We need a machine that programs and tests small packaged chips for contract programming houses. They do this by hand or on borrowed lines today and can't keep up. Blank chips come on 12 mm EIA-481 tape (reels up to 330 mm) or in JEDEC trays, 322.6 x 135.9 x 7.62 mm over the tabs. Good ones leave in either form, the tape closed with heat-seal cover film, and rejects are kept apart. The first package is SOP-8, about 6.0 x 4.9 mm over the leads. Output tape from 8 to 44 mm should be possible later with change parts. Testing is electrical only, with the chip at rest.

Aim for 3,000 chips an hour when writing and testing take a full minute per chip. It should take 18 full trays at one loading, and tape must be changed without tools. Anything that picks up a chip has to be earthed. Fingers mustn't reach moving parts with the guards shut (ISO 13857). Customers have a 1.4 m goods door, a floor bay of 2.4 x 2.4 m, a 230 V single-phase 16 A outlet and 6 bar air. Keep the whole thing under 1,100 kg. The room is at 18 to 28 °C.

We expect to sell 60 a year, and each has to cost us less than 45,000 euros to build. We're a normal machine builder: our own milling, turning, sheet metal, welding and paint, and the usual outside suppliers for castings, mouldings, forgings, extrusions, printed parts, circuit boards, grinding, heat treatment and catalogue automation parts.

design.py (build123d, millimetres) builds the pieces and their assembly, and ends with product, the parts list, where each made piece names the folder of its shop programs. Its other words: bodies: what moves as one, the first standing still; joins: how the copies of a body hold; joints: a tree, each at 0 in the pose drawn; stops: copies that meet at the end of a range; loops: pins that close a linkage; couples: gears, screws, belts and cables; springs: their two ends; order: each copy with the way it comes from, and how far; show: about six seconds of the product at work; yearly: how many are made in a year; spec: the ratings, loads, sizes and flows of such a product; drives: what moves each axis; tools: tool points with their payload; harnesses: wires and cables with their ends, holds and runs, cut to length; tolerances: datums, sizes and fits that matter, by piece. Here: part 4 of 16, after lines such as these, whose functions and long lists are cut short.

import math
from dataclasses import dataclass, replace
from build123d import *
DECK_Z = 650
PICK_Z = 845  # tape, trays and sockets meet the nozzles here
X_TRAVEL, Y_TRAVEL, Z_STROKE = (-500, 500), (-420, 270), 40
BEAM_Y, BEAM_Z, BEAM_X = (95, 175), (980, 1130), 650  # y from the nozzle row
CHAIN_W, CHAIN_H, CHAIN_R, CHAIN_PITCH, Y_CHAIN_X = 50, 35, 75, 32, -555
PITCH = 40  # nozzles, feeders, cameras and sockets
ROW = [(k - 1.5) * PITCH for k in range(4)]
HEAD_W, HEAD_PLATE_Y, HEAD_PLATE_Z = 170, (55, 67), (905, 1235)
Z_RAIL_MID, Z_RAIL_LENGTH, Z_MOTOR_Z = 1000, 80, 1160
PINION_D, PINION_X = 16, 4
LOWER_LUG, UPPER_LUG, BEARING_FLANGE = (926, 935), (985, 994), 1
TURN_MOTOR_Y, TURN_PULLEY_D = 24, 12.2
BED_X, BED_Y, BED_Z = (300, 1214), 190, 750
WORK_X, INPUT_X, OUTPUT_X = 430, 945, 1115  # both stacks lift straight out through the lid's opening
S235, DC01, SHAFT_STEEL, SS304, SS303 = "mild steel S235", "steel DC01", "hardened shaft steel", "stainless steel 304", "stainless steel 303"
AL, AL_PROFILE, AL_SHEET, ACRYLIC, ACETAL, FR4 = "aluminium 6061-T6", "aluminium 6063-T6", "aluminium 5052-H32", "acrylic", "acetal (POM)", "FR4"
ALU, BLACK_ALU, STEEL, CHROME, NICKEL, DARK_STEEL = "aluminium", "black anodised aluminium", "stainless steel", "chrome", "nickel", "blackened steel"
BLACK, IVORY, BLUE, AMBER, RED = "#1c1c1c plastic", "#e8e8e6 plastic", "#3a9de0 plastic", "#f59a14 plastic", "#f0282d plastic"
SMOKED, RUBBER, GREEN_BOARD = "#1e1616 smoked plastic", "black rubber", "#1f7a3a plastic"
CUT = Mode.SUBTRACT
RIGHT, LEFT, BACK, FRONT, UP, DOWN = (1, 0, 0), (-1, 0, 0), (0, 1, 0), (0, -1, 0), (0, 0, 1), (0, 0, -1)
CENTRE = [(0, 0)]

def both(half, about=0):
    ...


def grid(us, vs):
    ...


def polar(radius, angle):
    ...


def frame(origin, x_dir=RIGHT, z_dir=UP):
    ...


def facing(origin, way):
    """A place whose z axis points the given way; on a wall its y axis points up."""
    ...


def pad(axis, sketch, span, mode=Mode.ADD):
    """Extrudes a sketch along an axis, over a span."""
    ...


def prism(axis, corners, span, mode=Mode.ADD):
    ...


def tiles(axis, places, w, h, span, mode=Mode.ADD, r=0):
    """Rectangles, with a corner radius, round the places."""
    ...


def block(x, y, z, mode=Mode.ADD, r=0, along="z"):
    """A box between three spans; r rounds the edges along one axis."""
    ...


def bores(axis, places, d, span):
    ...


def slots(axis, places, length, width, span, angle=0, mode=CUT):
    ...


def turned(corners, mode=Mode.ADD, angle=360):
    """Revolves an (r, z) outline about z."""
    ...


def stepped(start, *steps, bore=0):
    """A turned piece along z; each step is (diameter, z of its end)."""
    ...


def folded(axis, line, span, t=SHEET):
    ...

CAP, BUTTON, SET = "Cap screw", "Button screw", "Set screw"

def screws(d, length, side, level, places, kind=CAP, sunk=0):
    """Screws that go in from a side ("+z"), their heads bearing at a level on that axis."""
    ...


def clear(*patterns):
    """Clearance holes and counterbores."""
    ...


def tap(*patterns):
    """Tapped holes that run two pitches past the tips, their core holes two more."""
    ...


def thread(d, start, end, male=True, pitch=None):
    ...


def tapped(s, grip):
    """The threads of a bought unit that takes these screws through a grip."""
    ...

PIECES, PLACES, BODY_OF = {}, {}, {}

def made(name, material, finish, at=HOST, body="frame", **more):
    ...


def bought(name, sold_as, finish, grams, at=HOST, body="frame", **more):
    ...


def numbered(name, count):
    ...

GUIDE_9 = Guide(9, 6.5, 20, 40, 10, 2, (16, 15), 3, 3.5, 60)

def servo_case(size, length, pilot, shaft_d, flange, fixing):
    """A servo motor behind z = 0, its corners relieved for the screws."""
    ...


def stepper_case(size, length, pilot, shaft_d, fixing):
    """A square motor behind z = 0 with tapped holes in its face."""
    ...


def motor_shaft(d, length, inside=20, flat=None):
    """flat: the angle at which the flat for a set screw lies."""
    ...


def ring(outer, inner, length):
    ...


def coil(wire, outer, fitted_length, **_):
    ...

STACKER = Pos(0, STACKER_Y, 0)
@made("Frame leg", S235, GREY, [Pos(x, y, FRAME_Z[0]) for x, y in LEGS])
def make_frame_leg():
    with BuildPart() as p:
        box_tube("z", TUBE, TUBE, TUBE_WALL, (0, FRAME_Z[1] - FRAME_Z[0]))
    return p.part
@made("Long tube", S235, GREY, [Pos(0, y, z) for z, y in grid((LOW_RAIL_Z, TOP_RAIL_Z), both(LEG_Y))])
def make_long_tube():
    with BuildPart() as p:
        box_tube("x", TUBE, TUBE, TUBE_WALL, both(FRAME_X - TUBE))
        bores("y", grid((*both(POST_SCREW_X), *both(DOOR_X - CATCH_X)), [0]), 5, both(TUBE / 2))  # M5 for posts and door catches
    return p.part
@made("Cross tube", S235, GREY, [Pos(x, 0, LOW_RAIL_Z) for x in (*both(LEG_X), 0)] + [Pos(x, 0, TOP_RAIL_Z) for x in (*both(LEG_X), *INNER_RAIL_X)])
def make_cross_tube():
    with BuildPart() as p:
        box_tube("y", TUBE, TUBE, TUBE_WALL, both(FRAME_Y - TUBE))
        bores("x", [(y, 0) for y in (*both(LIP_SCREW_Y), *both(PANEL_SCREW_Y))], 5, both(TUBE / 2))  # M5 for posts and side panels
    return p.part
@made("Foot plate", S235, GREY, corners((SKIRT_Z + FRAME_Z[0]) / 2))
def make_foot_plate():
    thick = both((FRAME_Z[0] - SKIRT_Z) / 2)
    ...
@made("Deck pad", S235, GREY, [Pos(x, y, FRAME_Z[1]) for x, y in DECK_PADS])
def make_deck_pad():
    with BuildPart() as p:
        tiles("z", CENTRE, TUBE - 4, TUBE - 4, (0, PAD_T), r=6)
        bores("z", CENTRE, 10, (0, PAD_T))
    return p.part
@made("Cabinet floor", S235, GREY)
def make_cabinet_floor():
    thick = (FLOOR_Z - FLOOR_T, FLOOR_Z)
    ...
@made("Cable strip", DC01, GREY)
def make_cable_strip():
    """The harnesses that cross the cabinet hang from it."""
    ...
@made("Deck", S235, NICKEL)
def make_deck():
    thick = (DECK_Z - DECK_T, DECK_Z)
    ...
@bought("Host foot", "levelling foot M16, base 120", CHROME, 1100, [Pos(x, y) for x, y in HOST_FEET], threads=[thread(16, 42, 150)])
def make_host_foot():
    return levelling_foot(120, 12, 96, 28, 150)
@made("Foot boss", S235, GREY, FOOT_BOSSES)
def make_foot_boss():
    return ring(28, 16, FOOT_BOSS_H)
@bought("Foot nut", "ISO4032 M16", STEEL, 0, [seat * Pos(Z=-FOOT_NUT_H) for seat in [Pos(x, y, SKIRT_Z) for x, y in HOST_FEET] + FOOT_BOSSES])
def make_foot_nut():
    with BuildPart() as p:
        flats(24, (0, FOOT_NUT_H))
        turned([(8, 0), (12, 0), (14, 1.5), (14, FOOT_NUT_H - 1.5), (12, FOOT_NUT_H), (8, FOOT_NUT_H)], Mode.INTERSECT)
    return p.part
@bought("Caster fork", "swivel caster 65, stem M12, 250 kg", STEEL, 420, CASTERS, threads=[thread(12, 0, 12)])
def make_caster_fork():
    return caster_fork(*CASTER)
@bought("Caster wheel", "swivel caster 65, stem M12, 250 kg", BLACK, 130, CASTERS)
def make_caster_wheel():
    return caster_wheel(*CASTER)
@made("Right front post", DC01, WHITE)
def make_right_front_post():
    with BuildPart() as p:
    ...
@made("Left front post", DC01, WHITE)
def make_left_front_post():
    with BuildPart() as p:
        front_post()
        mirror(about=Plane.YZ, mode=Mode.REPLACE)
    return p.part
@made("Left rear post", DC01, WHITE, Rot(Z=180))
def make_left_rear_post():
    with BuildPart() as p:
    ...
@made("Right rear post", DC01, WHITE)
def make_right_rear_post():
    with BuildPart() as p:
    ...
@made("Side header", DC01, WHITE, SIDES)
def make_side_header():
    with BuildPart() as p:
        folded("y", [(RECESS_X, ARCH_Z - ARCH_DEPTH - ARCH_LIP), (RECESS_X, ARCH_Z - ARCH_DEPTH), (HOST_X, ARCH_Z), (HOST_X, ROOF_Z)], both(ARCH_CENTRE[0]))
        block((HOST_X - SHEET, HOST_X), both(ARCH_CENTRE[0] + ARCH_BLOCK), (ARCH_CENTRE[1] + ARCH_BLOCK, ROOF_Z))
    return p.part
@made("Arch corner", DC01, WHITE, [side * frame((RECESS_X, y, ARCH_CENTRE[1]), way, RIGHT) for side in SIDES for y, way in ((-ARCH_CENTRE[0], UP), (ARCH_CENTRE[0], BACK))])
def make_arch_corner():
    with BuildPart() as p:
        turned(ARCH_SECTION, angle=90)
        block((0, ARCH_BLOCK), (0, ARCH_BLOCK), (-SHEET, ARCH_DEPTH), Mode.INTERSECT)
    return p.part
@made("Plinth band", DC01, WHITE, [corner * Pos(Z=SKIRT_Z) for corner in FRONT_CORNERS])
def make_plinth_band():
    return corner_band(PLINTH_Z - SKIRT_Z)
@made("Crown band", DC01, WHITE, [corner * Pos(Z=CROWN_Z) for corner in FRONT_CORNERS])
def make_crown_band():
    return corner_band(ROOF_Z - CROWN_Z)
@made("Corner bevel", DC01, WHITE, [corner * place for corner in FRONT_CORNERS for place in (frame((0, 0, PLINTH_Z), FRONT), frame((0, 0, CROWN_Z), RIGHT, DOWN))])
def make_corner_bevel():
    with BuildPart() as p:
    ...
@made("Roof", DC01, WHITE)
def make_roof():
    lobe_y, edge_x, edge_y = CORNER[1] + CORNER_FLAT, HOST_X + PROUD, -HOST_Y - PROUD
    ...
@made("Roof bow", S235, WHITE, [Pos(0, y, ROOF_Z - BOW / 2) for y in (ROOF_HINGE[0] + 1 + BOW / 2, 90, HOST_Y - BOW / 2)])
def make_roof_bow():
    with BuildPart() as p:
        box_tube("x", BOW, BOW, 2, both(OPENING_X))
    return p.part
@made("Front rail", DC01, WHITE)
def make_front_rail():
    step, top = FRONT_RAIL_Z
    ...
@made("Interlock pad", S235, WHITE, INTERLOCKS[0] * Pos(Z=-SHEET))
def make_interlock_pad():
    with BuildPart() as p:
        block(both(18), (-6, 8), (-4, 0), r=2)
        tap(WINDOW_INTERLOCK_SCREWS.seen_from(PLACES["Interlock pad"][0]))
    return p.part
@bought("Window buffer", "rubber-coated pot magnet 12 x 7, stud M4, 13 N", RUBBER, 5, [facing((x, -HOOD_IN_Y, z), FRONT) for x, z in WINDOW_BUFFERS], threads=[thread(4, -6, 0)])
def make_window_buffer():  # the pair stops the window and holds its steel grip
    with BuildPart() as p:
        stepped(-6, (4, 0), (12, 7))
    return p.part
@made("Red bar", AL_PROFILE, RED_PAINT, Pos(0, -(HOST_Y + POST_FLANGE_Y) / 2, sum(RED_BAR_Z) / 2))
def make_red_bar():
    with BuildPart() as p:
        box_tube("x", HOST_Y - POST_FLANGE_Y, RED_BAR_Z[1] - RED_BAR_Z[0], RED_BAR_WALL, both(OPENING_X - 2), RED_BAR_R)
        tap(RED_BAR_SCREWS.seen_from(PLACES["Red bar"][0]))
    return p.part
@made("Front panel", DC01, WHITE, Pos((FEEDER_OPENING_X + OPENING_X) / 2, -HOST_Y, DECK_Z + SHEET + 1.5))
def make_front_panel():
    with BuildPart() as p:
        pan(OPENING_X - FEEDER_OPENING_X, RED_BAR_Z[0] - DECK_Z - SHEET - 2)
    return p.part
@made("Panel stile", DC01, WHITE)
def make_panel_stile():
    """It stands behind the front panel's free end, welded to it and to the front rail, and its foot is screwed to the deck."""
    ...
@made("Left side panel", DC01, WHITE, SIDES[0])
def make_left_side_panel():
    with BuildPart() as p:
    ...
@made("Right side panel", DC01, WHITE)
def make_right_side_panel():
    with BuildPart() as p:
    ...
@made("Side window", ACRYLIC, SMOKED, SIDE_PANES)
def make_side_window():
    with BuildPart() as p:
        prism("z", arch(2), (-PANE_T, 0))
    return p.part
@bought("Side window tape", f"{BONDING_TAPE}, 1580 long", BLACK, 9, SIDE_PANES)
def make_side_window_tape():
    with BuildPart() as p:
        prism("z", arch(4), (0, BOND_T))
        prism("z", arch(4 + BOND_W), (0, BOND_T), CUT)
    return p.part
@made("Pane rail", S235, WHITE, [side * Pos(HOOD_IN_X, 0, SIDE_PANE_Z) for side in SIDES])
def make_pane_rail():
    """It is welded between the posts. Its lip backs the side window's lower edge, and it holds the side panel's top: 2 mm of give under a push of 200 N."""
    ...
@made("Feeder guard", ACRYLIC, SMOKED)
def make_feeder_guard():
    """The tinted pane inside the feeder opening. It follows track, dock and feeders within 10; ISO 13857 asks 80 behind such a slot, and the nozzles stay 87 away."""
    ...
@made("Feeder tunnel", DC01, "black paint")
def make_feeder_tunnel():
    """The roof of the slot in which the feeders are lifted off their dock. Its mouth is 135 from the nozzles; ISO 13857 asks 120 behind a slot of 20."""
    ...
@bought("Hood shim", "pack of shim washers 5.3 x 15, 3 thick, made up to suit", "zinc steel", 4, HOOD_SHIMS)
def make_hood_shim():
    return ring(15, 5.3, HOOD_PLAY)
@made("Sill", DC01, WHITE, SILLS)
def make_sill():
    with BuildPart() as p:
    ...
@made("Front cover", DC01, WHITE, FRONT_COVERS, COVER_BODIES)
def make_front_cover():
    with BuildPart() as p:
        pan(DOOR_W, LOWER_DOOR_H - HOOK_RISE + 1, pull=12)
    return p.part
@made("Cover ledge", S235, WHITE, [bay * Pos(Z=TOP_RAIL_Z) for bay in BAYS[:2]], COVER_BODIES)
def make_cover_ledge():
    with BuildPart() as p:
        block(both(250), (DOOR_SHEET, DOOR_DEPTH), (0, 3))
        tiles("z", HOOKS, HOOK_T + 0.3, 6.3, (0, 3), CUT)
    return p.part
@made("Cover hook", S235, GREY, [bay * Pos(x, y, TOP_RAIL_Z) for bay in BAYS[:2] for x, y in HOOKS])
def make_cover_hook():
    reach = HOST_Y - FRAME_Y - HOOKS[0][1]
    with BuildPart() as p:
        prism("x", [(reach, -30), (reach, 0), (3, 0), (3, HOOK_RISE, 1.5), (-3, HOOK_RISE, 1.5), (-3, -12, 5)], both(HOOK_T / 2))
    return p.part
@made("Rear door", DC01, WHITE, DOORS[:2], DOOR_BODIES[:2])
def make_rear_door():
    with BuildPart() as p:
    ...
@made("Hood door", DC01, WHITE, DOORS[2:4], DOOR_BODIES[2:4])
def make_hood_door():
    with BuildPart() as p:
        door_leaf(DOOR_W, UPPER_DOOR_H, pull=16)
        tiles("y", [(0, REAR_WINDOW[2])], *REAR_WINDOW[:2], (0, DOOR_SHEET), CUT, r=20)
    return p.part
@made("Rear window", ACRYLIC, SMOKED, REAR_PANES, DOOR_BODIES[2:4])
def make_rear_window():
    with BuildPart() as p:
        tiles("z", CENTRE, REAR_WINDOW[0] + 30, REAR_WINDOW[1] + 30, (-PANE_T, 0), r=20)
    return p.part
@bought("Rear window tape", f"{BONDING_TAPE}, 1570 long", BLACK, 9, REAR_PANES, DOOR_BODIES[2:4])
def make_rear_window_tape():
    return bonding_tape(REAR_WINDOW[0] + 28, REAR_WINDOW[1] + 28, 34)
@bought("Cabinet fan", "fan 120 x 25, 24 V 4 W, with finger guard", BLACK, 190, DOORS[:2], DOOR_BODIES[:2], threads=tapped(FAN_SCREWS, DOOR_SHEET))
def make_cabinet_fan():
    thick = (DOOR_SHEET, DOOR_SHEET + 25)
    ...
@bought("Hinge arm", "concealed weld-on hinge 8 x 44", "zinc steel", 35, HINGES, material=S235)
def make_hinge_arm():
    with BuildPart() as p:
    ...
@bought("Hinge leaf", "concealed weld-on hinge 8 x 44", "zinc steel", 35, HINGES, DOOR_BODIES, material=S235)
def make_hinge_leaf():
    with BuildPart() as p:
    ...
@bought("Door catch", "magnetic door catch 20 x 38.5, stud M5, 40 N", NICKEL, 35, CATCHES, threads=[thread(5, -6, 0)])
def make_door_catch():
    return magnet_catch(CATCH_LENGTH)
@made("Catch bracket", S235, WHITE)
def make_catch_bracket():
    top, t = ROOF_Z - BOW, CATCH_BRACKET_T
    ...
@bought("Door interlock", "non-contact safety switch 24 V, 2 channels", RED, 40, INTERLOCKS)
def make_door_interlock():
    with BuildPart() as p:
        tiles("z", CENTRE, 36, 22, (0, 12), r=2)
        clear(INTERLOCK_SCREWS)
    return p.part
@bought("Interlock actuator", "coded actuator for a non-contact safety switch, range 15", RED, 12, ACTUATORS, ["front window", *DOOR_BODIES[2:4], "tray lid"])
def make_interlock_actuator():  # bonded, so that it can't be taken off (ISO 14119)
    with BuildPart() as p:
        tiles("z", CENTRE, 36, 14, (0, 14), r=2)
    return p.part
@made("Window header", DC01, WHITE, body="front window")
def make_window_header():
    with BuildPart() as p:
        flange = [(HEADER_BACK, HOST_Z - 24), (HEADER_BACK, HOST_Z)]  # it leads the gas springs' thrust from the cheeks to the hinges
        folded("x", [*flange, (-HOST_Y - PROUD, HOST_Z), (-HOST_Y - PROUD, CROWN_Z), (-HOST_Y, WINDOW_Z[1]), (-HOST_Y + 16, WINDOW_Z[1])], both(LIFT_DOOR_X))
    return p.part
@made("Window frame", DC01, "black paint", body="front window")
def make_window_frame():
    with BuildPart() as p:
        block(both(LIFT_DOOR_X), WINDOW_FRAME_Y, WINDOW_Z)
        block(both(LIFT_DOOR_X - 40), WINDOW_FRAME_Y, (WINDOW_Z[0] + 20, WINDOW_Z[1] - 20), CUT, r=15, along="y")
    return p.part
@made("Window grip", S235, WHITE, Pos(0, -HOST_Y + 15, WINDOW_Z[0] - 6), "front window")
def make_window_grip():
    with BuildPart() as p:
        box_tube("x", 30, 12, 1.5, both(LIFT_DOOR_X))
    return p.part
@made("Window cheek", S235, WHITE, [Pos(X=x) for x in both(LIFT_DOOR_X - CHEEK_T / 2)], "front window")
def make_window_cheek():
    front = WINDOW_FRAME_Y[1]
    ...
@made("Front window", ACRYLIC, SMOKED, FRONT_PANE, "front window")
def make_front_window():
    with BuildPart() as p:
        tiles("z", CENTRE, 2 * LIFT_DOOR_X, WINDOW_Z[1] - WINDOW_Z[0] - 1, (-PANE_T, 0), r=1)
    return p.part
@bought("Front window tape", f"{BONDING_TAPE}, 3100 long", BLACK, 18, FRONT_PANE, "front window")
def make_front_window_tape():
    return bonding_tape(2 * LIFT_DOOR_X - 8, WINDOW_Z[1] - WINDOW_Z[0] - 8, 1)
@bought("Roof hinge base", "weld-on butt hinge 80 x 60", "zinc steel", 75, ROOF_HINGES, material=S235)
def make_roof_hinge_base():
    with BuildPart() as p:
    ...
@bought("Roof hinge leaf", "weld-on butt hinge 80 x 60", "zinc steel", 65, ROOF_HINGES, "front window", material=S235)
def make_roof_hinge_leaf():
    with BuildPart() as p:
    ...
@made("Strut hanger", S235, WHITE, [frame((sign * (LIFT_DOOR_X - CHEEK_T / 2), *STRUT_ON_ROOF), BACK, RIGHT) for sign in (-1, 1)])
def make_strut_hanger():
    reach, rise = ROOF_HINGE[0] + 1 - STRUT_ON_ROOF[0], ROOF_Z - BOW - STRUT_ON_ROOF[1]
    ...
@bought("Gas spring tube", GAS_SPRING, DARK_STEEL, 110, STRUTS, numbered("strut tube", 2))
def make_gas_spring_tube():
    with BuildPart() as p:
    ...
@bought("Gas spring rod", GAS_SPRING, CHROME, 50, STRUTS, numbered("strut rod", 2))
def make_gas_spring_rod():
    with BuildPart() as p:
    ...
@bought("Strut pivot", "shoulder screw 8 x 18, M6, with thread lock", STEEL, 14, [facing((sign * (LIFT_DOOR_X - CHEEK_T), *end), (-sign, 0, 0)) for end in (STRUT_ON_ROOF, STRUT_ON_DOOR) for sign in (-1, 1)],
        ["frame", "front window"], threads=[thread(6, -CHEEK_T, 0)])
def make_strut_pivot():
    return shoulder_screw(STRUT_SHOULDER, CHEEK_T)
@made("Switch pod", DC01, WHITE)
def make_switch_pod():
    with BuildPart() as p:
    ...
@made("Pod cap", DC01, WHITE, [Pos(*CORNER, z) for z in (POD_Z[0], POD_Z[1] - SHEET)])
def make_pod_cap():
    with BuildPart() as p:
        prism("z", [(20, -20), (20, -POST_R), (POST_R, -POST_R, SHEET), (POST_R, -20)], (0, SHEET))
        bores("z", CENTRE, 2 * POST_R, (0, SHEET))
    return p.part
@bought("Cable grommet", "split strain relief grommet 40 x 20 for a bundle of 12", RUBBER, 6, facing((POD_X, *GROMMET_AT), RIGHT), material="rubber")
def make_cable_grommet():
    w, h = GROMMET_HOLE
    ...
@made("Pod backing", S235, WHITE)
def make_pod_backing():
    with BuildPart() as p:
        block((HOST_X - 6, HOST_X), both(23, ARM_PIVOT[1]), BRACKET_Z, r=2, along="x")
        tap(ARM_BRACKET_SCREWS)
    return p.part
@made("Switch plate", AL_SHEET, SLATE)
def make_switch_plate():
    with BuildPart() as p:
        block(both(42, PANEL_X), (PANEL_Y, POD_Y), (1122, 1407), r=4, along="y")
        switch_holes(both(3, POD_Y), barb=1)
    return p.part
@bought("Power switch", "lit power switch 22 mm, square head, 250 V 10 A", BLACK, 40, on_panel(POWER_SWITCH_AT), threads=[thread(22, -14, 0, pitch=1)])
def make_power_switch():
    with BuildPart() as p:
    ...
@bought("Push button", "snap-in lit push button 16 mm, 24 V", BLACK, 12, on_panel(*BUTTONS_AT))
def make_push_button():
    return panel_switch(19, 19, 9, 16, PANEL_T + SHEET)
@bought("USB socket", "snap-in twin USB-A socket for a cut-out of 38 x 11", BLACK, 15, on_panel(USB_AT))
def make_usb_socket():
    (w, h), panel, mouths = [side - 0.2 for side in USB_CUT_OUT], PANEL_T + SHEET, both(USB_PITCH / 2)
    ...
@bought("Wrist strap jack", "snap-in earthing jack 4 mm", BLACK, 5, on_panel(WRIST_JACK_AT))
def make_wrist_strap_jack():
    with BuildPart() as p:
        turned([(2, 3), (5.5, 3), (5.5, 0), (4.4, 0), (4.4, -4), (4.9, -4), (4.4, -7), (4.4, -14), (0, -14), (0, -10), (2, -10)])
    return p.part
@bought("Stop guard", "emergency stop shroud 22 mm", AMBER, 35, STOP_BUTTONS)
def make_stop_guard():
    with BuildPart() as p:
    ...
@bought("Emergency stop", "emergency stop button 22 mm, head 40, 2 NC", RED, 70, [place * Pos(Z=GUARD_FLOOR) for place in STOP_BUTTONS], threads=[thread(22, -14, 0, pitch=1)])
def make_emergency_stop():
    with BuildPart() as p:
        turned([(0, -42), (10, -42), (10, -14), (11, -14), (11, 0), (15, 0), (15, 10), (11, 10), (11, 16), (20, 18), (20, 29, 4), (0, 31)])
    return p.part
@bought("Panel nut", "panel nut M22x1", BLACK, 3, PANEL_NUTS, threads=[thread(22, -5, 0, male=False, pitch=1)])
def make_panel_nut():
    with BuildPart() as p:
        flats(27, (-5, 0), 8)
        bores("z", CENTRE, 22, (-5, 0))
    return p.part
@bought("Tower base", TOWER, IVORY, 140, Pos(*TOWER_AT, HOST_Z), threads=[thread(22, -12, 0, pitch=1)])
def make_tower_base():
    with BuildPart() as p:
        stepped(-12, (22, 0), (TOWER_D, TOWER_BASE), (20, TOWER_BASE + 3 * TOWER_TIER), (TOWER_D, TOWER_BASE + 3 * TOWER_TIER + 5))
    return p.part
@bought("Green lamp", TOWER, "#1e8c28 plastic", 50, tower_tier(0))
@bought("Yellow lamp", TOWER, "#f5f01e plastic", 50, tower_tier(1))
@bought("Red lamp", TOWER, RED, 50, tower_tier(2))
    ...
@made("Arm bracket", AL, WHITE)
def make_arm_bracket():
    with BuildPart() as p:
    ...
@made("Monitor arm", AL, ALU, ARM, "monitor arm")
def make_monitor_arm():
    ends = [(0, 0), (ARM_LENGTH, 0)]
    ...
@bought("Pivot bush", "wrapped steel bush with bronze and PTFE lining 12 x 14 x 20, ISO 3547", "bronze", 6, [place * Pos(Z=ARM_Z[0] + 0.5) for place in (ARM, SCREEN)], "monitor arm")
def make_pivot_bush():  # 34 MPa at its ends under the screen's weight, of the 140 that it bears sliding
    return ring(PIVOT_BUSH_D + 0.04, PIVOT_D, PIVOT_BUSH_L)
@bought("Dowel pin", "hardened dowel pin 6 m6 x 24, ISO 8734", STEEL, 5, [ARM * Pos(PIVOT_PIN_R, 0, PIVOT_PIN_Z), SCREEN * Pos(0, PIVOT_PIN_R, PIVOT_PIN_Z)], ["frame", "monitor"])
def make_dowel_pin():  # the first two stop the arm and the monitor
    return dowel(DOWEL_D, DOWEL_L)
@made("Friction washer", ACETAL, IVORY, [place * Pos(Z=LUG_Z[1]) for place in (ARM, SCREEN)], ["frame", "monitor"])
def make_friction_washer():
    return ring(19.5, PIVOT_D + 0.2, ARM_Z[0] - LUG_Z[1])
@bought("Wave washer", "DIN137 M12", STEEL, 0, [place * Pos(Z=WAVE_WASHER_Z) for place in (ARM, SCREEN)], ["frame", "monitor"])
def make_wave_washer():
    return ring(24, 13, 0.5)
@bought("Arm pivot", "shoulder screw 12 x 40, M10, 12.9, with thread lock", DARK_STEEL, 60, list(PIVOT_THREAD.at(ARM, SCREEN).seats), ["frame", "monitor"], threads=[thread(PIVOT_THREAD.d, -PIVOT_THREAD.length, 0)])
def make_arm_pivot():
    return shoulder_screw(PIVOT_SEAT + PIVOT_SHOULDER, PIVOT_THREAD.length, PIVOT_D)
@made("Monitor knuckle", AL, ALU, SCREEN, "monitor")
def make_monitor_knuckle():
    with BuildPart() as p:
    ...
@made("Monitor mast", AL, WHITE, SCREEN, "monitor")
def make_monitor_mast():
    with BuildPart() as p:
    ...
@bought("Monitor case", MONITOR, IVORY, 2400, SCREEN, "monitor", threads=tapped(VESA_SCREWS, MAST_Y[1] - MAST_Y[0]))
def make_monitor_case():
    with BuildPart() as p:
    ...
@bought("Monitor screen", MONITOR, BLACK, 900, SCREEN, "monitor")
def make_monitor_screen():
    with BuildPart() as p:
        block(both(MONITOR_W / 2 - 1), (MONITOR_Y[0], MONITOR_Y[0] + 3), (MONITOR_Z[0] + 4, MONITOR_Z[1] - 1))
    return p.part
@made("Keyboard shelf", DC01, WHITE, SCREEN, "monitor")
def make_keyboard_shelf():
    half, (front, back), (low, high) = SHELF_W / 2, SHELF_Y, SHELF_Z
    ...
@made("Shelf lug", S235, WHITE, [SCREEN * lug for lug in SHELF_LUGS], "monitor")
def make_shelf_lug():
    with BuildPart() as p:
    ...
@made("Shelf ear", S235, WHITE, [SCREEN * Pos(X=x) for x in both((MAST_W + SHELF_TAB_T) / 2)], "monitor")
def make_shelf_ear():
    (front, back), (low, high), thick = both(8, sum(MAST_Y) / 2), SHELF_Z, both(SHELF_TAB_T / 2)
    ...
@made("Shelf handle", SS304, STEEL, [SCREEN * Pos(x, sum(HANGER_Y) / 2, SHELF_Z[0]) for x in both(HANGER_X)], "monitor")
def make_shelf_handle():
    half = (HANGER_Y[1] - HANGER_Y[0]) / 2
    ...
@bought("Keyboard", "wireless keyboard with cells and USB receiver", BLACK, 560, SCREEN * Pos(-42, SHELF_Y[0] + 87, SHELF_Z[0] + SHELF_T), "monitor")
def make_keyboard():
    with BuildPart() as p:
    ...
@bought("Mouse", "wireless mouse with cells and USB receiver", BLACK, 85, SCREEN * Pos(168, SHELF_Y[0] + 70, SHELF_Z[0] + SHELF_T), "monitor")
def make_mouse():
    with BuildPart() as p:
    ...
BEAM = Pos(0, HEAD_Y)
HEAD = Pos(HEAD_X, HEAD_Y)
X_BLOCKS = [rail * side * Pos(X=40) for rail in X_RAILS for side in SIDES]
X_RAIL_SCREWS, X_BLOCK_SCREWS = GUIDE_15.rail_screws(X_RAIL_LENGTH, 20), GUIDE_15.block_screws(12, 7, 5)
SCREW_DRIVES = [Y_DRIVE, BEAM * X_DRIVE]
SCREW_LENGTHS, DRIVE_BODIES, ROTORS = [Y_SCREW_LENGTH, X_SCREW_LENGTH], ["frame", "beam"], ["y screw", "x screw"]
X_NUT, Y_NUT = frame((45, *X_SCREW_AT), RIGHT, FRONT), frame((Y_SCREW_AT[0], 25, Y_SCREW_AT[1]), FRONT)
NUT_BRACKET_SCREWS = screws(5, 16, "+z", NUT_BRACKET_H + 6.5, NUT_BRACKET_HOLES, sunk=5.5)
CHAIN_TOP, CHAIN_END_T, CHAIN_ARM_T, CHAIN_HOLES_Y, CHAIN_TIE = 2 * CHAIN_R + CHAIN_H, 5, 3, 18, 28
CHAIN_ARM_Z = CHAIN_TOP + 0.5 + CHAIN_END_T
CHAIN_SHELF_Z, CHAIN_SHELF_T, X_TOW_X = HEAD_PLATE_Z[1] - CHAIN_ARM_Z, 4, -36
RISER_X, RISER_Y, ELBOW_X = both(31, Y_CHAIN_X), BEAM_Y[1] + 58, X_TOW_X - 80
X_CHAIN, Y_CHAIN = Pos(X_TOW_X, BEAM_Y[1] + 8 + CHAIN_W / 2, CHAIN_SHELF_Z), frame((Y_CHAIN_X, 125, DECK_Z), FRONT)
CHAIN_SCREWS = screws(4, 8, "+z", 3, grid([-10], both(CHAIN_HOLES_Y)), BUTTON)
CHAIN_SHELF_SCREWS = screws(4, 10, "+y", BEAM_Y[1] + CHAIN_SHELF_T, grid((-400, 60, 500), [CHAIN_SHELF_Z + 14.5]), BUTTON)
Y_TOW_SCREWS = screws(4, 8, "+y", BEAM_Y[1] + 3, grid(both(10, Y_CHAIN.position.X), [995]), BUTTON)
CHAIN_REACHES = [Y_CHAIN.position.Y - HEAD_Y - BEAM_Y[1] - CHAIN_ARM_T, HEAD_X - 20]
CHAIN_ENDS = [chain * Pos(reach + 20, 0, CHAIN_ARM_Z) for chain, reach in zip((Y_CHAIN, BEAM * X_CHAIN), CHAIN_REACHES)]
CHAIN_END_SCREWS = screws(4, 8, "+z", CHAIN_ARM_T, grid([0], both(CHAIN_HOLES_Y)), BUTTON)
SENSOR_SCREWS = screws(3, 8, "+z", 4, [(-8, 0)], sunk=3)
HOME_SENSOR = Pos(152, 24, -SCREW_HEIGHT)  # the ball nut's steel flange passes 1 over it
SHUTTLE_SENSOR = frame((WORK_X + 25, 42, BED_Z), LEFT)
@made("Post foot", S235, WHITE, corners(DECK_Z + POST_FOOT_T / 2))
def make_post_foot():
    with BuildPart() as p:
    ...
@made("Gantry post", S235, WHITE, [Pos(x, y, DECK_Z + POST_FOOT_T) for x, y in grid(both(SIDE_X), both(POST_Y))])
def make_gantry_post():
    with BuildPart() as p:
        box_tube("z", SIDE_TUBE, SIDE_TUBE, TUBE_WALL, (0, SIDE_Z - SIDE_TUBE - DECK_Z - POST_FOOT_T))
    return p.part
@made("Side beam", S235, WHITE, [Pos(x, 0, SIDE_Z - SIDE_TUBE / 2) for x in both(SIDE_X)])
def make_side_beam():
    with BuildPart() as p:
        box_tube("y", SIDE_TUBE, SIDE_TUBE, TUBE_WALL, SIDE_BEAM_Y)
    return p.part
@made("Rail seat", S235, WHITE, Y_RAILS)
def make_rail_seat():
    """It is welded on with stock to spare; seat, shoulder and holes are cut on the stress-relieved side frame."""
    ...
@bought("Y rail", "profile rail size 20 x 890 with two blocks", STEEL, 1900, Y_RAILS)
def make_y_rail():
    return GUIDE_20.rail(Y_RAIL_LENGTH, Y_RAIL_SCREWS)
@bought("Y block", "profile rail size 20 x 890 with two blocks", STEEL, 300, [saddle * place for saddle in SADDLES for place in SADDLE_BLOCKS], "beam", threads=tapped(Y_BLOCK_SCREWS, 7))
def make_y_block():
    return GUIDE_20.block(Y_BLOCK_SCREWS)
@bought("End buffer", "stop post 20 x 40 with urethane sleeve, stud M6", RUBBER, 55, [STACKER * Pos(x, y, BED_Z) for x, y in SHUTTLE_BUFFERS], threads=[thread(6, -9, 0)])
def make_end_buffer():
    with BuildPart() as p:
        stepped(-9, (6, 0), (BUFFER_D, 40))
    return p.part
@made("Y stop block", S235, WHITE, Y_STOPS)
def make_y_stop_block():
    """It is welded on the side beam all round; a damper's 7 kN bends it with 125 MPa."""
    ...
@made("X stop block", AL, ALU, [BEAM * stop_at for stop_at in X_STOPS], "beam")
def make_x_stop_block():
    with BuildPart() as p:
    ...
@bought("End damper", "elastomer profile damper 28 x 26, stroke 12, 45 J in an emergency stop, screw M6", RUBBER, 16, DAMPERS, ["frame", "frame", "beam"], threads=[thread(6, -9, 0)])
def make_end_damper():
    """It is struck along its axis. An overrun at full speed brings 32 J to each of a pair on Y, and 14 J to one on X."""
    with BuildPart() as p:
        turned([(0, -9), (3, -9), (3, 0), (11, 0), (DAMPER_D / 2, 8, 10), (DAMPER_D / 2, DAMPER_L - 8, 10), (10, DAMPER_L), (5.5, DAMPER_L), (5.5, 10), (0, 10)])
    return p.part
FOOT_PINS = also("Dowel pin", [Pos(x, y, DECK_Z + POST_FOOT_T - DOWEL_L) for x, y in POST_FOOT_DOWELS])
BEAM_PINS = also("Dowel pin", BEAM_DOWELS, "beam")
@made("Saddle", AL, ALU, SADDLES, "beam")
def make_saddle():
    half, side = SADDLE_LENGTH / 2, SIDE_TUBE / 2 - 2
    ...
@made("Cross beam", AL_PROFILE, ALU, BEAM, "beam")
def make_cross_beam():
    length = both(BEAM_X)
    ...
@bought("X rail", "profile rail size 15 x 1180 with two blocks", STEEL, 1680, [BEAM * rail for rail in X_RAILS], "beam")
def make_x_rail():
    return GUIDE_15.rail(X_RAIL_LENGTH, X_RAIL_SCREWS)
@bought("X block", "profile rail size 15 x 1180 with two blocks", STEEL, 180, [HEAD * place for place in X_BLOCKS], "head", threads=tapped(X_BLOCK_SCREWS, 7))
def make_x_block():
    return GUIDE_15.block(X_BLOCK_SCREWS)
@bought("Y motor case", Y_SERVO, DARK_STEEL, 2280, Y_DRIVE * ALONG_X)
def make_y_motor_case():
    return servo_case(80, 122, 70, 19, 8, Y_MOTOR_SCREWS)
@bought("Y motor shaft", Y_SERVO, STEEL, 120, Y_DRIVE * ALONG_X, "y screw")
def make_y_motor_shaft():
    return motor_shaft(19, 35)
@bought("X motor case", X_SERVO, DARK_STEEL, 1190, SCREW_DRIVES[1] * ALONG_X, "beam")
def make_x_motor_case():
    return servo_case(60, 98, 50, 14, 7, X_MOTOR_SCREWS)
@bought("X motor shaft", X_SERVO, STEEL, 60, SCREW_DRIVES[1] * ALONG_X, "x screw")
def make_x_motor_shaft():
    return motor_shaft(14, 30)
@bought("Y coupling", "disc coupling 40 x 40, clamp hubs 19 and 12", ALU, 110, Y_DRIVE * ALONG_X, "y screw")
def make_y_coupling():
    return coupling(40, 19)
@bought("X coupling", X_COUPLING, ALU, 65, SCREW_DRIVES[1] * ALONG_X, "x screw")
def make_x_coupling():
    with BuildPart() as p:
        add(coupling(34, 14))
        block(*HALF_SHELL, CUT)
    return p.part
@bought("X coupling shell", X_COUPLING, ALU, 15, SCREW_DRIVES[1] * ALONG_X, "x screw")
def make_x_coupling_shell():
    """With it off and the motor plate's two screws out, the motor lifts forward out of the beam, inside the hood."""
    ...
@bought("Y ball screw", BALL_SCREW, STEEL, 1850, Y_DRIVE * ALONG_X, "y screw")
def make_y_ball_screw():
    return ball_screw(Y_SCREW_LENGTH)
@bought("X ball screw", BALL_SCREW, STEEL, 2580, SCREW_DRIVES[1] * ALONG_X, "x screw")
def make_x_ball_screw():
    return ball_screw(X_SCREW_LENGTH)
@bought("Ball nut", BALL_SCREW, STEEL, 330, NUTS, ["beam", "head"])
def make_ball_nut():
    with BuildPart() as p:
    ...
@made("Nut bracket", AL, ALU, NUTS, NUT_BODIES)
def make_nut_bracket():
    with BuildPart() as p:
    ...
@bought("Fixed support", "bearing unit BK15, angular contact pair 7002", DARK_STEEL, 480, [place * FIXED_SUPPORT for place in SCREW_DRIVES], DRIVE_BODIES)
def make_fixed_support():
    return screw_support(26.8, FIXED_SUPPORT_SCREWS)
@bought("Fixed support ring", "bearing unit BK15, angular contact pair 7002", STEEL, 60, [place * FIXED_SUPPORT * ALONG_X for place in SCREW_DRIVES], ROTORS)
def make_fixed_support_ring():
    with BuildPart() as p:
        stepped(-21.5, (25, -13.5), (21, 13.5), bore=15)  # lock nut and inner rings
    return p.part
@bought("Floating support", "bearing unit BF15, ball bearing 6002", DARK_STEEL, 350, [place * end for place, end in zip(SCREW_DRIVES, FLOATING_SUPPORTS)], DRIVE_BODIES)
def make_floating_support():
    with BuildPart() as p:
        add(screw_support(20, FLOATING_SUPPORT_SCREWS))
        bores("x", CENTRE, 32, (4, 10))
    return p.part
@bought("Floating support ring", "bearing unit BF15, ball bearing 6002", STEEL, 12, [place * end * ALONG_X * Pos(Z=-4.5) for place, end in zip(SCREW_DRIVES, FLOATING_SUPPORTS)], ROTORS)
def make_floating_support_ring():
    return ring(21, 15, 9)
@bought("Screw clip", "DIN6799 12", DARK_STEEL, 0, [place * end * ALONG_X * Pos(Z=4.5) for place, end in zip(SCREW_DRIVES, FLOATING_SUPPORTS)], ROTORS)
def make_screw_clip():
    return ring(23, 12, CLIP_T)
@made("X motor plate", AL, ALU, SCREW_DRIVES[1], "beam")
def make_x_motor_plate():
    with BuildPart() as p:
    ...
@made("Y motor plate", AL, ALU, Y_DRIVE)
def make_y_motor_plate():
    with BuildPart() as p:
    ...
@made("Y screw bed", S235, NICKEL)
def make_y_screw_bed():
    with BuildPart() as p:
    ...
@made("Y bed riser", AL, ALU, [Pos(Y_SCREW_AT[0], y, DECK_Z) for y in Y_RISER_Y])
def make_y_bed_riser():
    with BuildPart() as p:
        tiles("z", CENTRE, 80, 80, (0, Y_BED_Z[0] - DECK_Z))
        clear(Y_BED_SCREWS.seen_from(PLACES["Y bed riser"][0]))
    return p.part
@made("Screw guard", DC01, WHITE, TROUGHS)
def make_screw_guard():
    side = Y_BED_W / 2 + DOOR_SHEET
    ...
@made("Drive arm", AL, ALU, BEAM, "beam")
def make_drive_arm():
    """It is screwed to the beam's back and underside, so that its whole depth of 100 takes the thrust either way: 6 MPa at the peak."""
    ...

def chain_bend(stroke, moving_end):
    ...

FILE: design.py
def chain_pivots(bend, moving_end):
    """The links' pins along the lower run, the bend and the upper run."""
    arc, pivots = math.pi * CHAIN_R, []
    for along in range(CHAIN_PITCH, int(2 * bend + arc - moving_end) - CHAIN_PITCH, CHAIN_PITCH):
        turn = math.degrees(min(max(along - bend, 0), arc) / CHAIN_R)
        pivots.append(Pos(min(along, bend, 2 * bend + arc - along), 0, CHAIN_TOP / 2) * Rot(Y=-turn) * Pos(Z=-CHAIN_R))
    return pivots


def energy_chain(stroke, moving_end):
    bend, middle = chain_bend(stroke, moving_end), CHAIN_TOP / 2
    with BuildPart() as p:
        for inset, half, mode in ((0, CHAIN_W / 2, Mode.ADD), (2.5, CHAIN_W / 2 - 4, CUT)):
            outer, inner = middle - inset, middle - CHAIN_H + inset
            with BuildSketch(mode=Mode.PRIVATE) as s:
                with BuildLine():
                    Polyline((bend, middle - outer), (0, middle - outer), (0, middle - inner), (bend, middle - inner))
                    Polyline((bend, middle + outer), (moving_end, middle + outer), (moving_end, middle + inner), (bend, middle + inner))
                    for r in (outer, inner):
                        ThreePointArc((bend, middle - r), (bend + r, middle), (bend, middle + r))
                make_face()
            pad("y", s.sketch, both(half), mode)
        pivots = chain_pivots(bend, moving_end)
        with Locations(*pivots):
            Box(CHAIN_PITCH / 2, CHAIN_W - 8, CHAIN_H + 4, mode=CUT)  # between the cross bars
        with Locations(*[pivot * facing((0, way[1] * CHAIN_W / 2, 0), way) for pivot in pivots for way in (FRONT, BACK)]):
            Box(1.5, CHAIN_H + 4, 3, mode=CUT)
            Cylinder(5, 2, mode=CUT)
        block((-20, 0), both(CHAIN_W / 2), (0, 3))
        block((-CHAIN_TIE - 6, 0), both(12), (3, 5))  # the cables are tied to this tongue
        clear(CHAIN_SCREWS)
    return p.part


CHAIN_UNIT = "energy chain 42 x 30 inside, R75, with end bracket"


@bought("X energy chain", CHAIN_UNIT, BLACK, 560, BEAM * X_CHAIN, "beam")
def make_x_energy_chain():
    return energy_chain(X_TRAVEL[1] - X_TRAVEL[0], CHAIN_REACHES[1])


@bought("Y energy chain", CHAIN_UNIT, BLACK, 450, Y_CHAIN)
def make_y_energy_chain():
    return energy_chain(Y_TRAVEL[1] - Y_TRAVEL[0], CHAIN_REACHES[0])


@bought("Chain end", CHAIN_UNIT, "zinc steel", 90, CHAIN_ENDS, ["beam", "head"], threads=tapped(CHAIN_END_SCREWS, CHAIN_ARM_T))
def make_chain_end():
    """The bracket whose cheeks take the last link; the cables are tied to its tongue."""
    with BuildPart() as p:
        prism("y", [(-12, 0), (-12, -CHAIN_H - CHAIN_END_T, 11), (12, -CHAIN_H - CHAIN_END_T, 11), (12, 0)], both(CHAIN_W / 2 + 2.5))
        block(both(12), both(CHAIN_W / 2 + 0.5), (-CHAIN_TOP, -CHAIN_END_T), CUT)
        block((-CHAIN_TIE - 6, -12), both(12), (-CHAIN_END_T, 0))
        tap(CHAIN_END_SCREWS)
    return p.part


@made("Chain shelf", AL_SHEET, ALU, BEAM, "beam")
def make_chain_shelf():
    with BuildPart() as p:
        folded("x", [(BEAM_Y[1], CHAIN_SHELF_Z + 24), (BEAM_Y[1], CHAIN_SHELF_Z - CHAIN_SHELF_T), (BEAM_Y[1] + CHAIN_W + 14, CHAIN_SHELF_Z - CHAIN_SHELF_T)], (-500, 540), CHAIN_SHELF_T)
        tie_slots("Chain shelf", CHAIN_SHELF_T + 0.2)
        clear(CHAIN_SHELF_SCREWS)
        tap(CHAIN_SCREWS.at(X_CHAIN))
    return p.part


@made("Beam cable channel", AL_SHEET, ALU, BEAM, "beam")
def make_beam_cable_channel():
    """It tows the Y chain, and leads the cables up to the beam."""
    low, top, back, (left, right), bend = DECK_Z + CHAIN_ARM_Z, 1006, BEAM_Y[1] + CHAIN_ARM_T, RISER_X, 2 * CHAIN_ARM_T
    with BuildPart() as p:
        folded("x", [(back - 35, low), (back, low), (back, top)], (left + bend, right - bend), CHAIN_ARM_T)
        folded("z", [(left, RISER_Y + 20), (left, BEAM_Y[1]), (right, BEAM_Y[1]), (right, BEAM_Y[1] + 24)], (low + 12, top), CHAIN_ARM_T)
        tie_slots("Beam cable channel")
        clear(Y_TOW_SCREWS, CHAIN_END_SCREWS.at(CHAIN_ENDS[0]).seen_from(BEAM))
    return p.part


HOME_SENSORS = [place * HOME_SENSOR for place in SCREW_DRIVES] + [STACKER * SHUTTLE_SENSOR]
TRAY_SENSORS = [Pos(x, -60, BED_Z) for x in (INPUT_X, OUTPUT_X)]  # they look up at the lowest tray of each stack
SENSOR_HOLES = [tuple((place * Pos(-30, 6)).position)[:2] for place in (*TRAY_SENSORS, SHUTTLE_SENSOR)]


@bought("Home sensor", "flat inductive home switch, 24 V", AMBER, 15, HOME_SENSORS, DRIVE_BODIES + ["frame"])
@bought("Reflex sensor", "flat reflective light switch, range adjustable to 150, 24 V", BLACK, 15, [STACKER * place for place in TRAY_SENSORS])
def make_flat_sensor():
    with BuildPart() as p:
        tiles("z", CENTRE, 28, 10, (0, 7), r=1)
        clear(SENSOR_SCREWS)
    return p.part


# ================================================================ head
LANES = [Pos(X=x) for x in ROW]
SPINDLES = [HEAD * lane for lane in LANES]
Z_SLIDES, Z_PINIONS, Z_SPINDLES, TURN_ROTORS = numbered("z slide", 4), numbered("z pinion", 4), numbered("spindle", 4), numbered("turn rotor", 4)
Z_RAIL = frame((0, HEAD_PLATE_Y[0], Z_RAIL_MID), UP, FRONT)
Z_BLOCK = Z_RAIL * Pos(X=Z_STROKE / 2)
CARRIAGE_Y = (HEAD_PLATE_Y[0] - GUIDE_9.top - 8, HEAD_PLATE_Y[0] - GUIDE_9.top)
Z_RAIL_SCREWS, Z_BLOCK_SCREWS = GUIDE_9.rail_screws(Z_RAIL_LENGTH, 8), GUIDE_9.block_screws(8, 5.5, 2.5)
Z_STOPS = [facing((0, HEAD_PLATE_Y[0], z), FRONT) for z in both(Z_RAIL_LENGTH / 2 + 5, Z_RAIL_MID)]
Z_STOP_SCREWS = screws(3, 12, "+z", 4.5, grid(both(PITCH), [0]), sunk=3.5)
Z_MOTOR = facing((PINION_X, HEAD_PLATE_Y[1], Z_MOTOR_Z), FRONT)
Z_MOTOR_SCREWS = screws(3, 12, "-z", -5, [polar(22.5, a) for a in (45, 225)])
RACK_X, RACK_Z = (-10, PINION_X - PINION_D / 2), (1096, 1210)
RACK_SCREWS = screws(3, 12, "-y", CARRIAGE_Y[0], grid([sum(RACK_X) / 2], (RACK_Z[0] + 6, RACK_Z[0] + 20)))
TURN_MOTOR = Pos(0, TURN_MOTOR_Y, UPPER_LUG[0])
TURN_MOTOR_SCREWS = screws(2, 12, "+z", 9, [(d, d) for d in both(8)])
SPINDLE_SHOULDER, TURN_PULLEY_Z = LOWER_LUG[0] - BEARING_FLANGE, UPPER_LUG[1] + BEARING_FLANGE
NOZZLE_DIP = 4  # how far a tip can go into a pocket or socket
NOZZLE_Z, HOLDER_Z, NOZZLE_RING_Z, SPINDLE_TOP = PICK_Z - NOZZLE_DIP + Z_STROKE, 908, 4.05, 1020
NOZZLE_FLATS = 6
SPINDLE_SEAT, SPINDLE_SHANK, BEARING_SEAT_D, BEARING_W = 6.003, 5.98, 13.02, 5  # 6 k5 under the two inner rings only; the outer rings slip in and are bonded
SPINDLE_STEPS = [(d, z - HOLDER_Z) for d, z in ((SPINDLE_SEAT, SPINDLE_SHOULDER + BEARING_W), (SPINDLE_SHANK, TURN_PULLEY_Z - BEARING_W), (SPINDLE_SEAT, TURN_PULLEY_Z), (SPINDLE_SHANK, SPINDLE_TOP))]
NOZZLE_END, NOZZLE_FLATS_TOP, NOZZLE_COLLAR = -21, -10, -3  # from the holder's face
PLUNGER_D, PLUNGER_TOP, CUSHION, CUSHION_PIN_AT = 4, -9, 2, (2.3, -14)
NOZZLE_SPRING = {"wire": 0.3, "outer": 3.6, "active_coils": 7, "free_length": 12, "fitted_length": 7}  # 1.6 to 2.2 N, of which the vacuum on the plunger takes 1
CAMERA_ARM_X, CAMERA_Z = (HEAD_W / 2, HEAD_W / 2 + 12), 1095  # in line with the nozzle row, the camera gets over every socket
CAMERA_ARM_SCREWS = screws(4, 20, "+x", CAMERA_ARM_X[1], grid([sum(HEAD_PLATE_Y) / 2], (1190, 1214)))
CAMERA_SCREWS = screws(3, 16, "+y", 26.5, grid([0], (-31, -11)))
DOWN_CAMERA = frame((CAMERA_ARM_X[1] + 14.5, 0, CAMERA_Z), FRONT, DOWN)
EJECTOR_Z = 1226
EJECTOR_PORT = Pos(ROW[3], HEAD_PLATE_Y[0] - 27, EJECTOR_Z + 62)
EJECTOR_SCREWS = screws(3, 12, "-y", HEAD_PLATE_Y[0] - 6, grid(both(79), [EJECTOR_Z]))
X_TOW_SCREWS = screws(4, 10, "+z", HEAD_PLATE_Z[1] + CHAIN_ARM_T, grid(both(40), [sum(HEAD_PLATE_Y) / 2]), BUTTON)
HEAD_TIE_Y, TURN_LEAD_AT = (81, 109), (15.5, 0, -19)
HEAD_COVER_Z = (945, 1095)
HEAD_COVER_SCREWS = [screws(3, 6, way + "x", sign * (HEAD_W / 2 + 1), grid([sum(HEAD_PLATE_Y) / 2], (970, 1080)), BUTTON) for way, sign in (("-", -1), ("+", 1))]


def on_spindles(*places):
    return [spindle * place for spindle in SPINDLES for place in places]


@made("Head plate", AL, ALU, HEAD, "head")
def make_head_plate():
    low, top = HEAD_PLATE_Z
    half = [(HEAD_W / 2 - 10, low), (HEAD_W / 2, low + 40), (HEAD_W / 2, top)]  # the bevels clear the side beams on the dampers' stroke
    with BuildPart() as p:
        prism("y", half + [(-x, z) for x, z in half[::-1]], HEAD_PLATE_Y)
        bores("y", [(x + PINION_X, Z_MOTOR_Z) for x in ROW], 30, HEAD_PLATE_Y)
        clear(X_BLOCK_SCREWS.at(*X_BLOCKS), NUT_BRACKET_SCREWS.at(X_NUT))
        tap(Z_RAIL_SCREWS.at(Z_RAIL).at(*LANES), Z_STOP_SCREWS.at(*Z_STOPS), Z_MOTOR_SCREWS.at(Z_MOTOR).at(*LANES), EJECTOR_SCREWS, X_TOW_SCREWS, CAMERA_ARM_SCREWS, *HEAD_COVER_SCREWS)
    return p.part


@bought("Z rail", "miniature profile rail size 9 x 80 with block", STEEL, 30, on_spindles(Z_RAIL), "head")
def make_z_rail():
    return GUIDE_9.rail(Z_RAIL_LENGTH - 0.4, Z_RAIL_SCREWS)


@bought("Z block", "miniature profile rail size 9 x 80 with block", STEEL, 26, on_spindles(Z_BLOCK), Z_SLIDES, threads=tapped(Z_BLOCK_SCREWS, 5.5))
def make_z_block():
    return GUIDE_9.block(Z_BLOCK_SCREWS)


@made("Z stop bar", ACETAL, BLACK, [HEAD * place for place in Z_STOPS], "head")
def make_z_stop_bar():
    with BuildPart() as p:
        tiles("z", CENTRE, HEAD_W - 1, 10, (0, 8))
        clear(Z_STOP_SCREWS)
    return p.part


@made("Z carriage", AL, ALU, SPINDLES, Z_SLIDES)
def make_z_carriage():
    (front, back), nose, top = CARRIAGE_Y, -11, RACK_Z[0] + 26
    edge = [(nose, LOWER_LUG[0]), (back, LOWER_LUG[0]), (back, top), (front, top), (front, UPPER_LUG[1], 3), (nose, UPPER_LUG[1]), (nose, UPPER_LUG[0]), (front, UPPER_LUG[0], 3), (front, LOWER_LUG[1], 3), (nose, LOWER_LUG[1])]
    with BuildPart() as p:
        prism("x", edge, both(12.25))
        bores("z", CENTRE, BEARING_SEAT_D, (LOWER_LUG[0], UPPER_LUG[1]))
        bores("z", [(0, TURN_MOTOR_Y)], 15, (LOWER_LUG[0], UPPER_LUG[1]))
        clear(Z_BLOCK_SCREWS.at(Z_BLOCK), RACK_SCREWS, TURN_MOTOR_SCREWS.at(TURN_MOTOR))
    return p.part


SPINDLE_BEARING, SPINDLE_BEARINGS = "flanged ball bearing F686ZZ, 6 x 13 x 5", on_spindles(Pos(Z=SPINDLE_SHOULDER), facing((0, 0, TURN_PULLEY_Z), DOWN))


@bought("Spindle bearing outer", SPINDLE_BEARING, STEEL, 2, SPINDLE_BEARINGS, Z_SLIDES)
def make_spindle_bearing_outer():
    with BuildPart() as p:
        stepped(0, (15, BEARING_FLANGE), (13, BEARING_W), bore=8.25)
    return p.part


@bought("Spindle bearing inner", SPINDLE_BEARING, STEEL, 1, SPINDLE_BEARINGS, Z_SPINDLES)
def make_spindle_bearing_inner():
    return ring(8.2, 6, BEARING_W)


@made("Spindle", SS303, STEEL, on_spindles(Pos(Z=HOLDER_Z)), Z_SPINDLES)
def make_spindle():
    shoulder, top = SPINDLE_SHOULDER - HOLDER_Z, SPINDLE_TOP - HOLDER_Z
    with BuildPart() as p:
        stepped(0, (12, shoulder - 2), (8, shoulder), *SPINDLE_STEPS, bore=2.5)
        bores("z", CENTRE, 7.15, (0, 7.5))  # nozzle holder 7
        bores("z", CENTRE, 3, (top - 6, top))
    return p.part


@bought("Nozzle ring", "ORING 5.5x1", RUBBER, 0, on_spindles(Pos(Z=HOLDER_Z + NOZZLE_RING_Z)), Z_SPINDLES)
def make_nozzle_ring():
    """It lies in the nozzle's groove, and holds and seals it in the spindle."""
    with BuildPart() as p:
        Torus(3.25, 0.5)
    return p.part


@made("Nozzle", SS303, DARK_STEEL, on_spindles(Pos(Z=HOLDER_Z)), Z_SPINDLES)
def make_nozzle():
    with BuildPart() as p:  # nozzle 7: shank 7.0 x 7, groove 5.5, step 10
        shank = [(3.5, 0), (3.5, 2.8), (2.75, 3.5), (2.75, 4.6), (3.5, 5.3), (3.5, 6.2), (3, 7), (0.8, 7)]
        turned([(0.8, NOZZLE_END), (3.5, NOZZLE_END), (4.5, NOZZLE_END + 2), (4.5, NOZZLE_COLLAR), (5, NOZZLE_COLLAR), (5, 0), *shank])
        bores("z", CENTRE, PLUNGER_D, (NOZZLE_END, PLUNGER_TOP + NOZZLE_SPRING["fitted_length"]))
        tiles("z", grid([0], both(NOZZLE_FLATS)), 12, NOZZLE_FLATS, (NOZZLE_END, NOZZLE_FLATS_TOP), CUT)
        bores("y", [CUSHION_PIN_AT], 1.55, both(5))
    return p.part


@made("Nozzle tip", SS303, DARK_STEEL, PLACES["Nozzle"], numbered("nozzle tip", 4))
def make_nozzle_tip():
    """It gives way on the chip; the spring keeps it earthed to the spindle."""
    tip, (x, z), r = NOZZLE_Z - HOLDER_Z, CUSHION_PIN_AT, PLUNGER_D / 2 - 0.015
    with BuildPart() as p:
        turned([(0.8, tip), (1.5, tip), (1.5, tip + 4), (r, tip + 6), (r, PLUNGER_TOP - 0.4), (r - 0.2, PLUNGER_TOP), (0.8, PLUNGER_TOP)])
        block((x - 0.78, PLUNGER_D), both(PLUNGER_D), (z - 0.75 - CUSHION, z + 0.75), CUT)  # the cross pin keys it and ends its travel
    return p.part


@made("Nozzle spring", "spring steel", STEEL, on_spindles(Pos(Z=HOLDER_Z + PLUNGER_TOP)), Z_SPINDLES)
def make_nozzle_spring():
    return coil(**NOZZLE_SPRING)


@bought("Nozzle pin", "ISO2338 1.5x6", STEEL, 0, on_spindles(facing((CUSHION_PIN_AT[0], -NOZZLE_FLATS / 2, HOLDER_Z + CUSHION_PIN_AT[1]), BACK)), Z_SPINDLES)
def make_nozzle_pin():
    return motor_shaft(1.5, 6, 0)


@bought("Rotary union", "rotary push-in fitting M3, 4 mm hose", NICKEL, 6, on_spindles(Pos(Z=SPINDLE_TOP)), Z_SPINDLES, threads=[thread(3, -4, 0)])
def make_rotary_union():
    with BuildPart() as p:
        stepped(-4, (3, 0), (10, 12), (8, 22), bore=1.5)
    return p.part


TURN_STEPPER, Z_SERVO = "stepper motor size 20, 24 V, 0.018 N m, with 10000 count encoder", "servo motor 38 frame, 50 W 0.16 N m, encoder, brake 0.29 N m"
RACK_SET = "helical rack and pinion, module 0.5, 32 teeth, clamp hub"


@bought("Turn motor case", TURN_STEPPER, DARK_STEEL, 66, [at * TURN_MOTOR * Rot(Z=180 * (x < 0)) for at, x in zip(SPINDLES, ROW)], Z_SLIDES, threads=tapped(TURN_MOTOR_SCREWS, 9))
def make_turn_motor_case():
    with BuildPart() as p:
        add(stepper_case(20, 28, 15, 4, TURN_MOTOR_SCREWS))
        block((10, TURN_LEAD_AT[0] + 3), both(5), (-28, TURN_LEAD_AT[2]))  # the lead's outlet
    return p.part


@bought("Turn motor shaft", TURN_STEPPER, STEEL, 4, on_spindles(TURN_MOTOR), TURN_ROTORS)
def make_turn_motor_shaft():
    return motor_shaft(4, 20)


def turn_pulley(bore):
    with BuildPart() as p:
        stepped(0, (8, 1), (16, 6), (TURN_PULLEY_D, 13), (16, 14), bore=bore)
    return p.part


@bought("Spindle pulley", "GT2 pulley 20 teeth, clamp hub 6", ALU, 5, on_spindles(Pos(Z=TURN_PULLEY_Z)), Z_SPINDLES)
def make_spindle_pulley():
    return turn_pulley(6)


@bought("Turn motor pulley", "GT2 pulley 20 teeth, clamp hub 4", ALU, 5, on_spindles(Pos(0, TURN_MOTOR_Y, TURN_PULLEY_Z)), TURN_ROTORS)
def make_turn_motor_pulley():
    return turn_pulley(4)


def belt(centres, pulley_d, thick, width):
    with BuildPart() as p:
        slots("z", CENTRE, centres + pulley_d + 2 * thick, pulley_d + 2 * thick, (0, width), mode=Mode.ADD)
        slots("z", CENTRE, centres + pulley_d, pulley_d, (0, width))
    return p.part


@bought("Turn belt", "GT2 toothed belt 88 x 6", RUBBER, 1, on_spindles(frame((0, TURN_MOTOR_Y / 2, TURN_PULLEY_Z + 6.5), BACK)), Z_SLIDES, material="rubber")
def make_turn_belt():
    return belt(TURN_MOTOR_Y, TURN_PULLEY_D, 1, 6)


@bought("Z motor case", Z_SERVO, DARK_STEEL, 510, on_spindles(Z_MOTOR), "head")
def make_z_motor_case():
    return servo_case(38, 102, 30, 8, 5, Z_MOTOR_SCREWS)


@bought("Z motor shaft", Z_SERVO, STEEL, 18, on_spindles(Z_MOTOR), Z_PINIONS)
def make_z_motor_shaft():
    return motor_shaft(8, 25)


@bought("Z pinion", RACK_SET, DARK_STEEL, 12, on_spindles(Z_MOTOR * Pos(Z=13)), Z_PINIONS)
def make_z_pinion():
    return ring(PINION_D - 0.2, 8, 11)
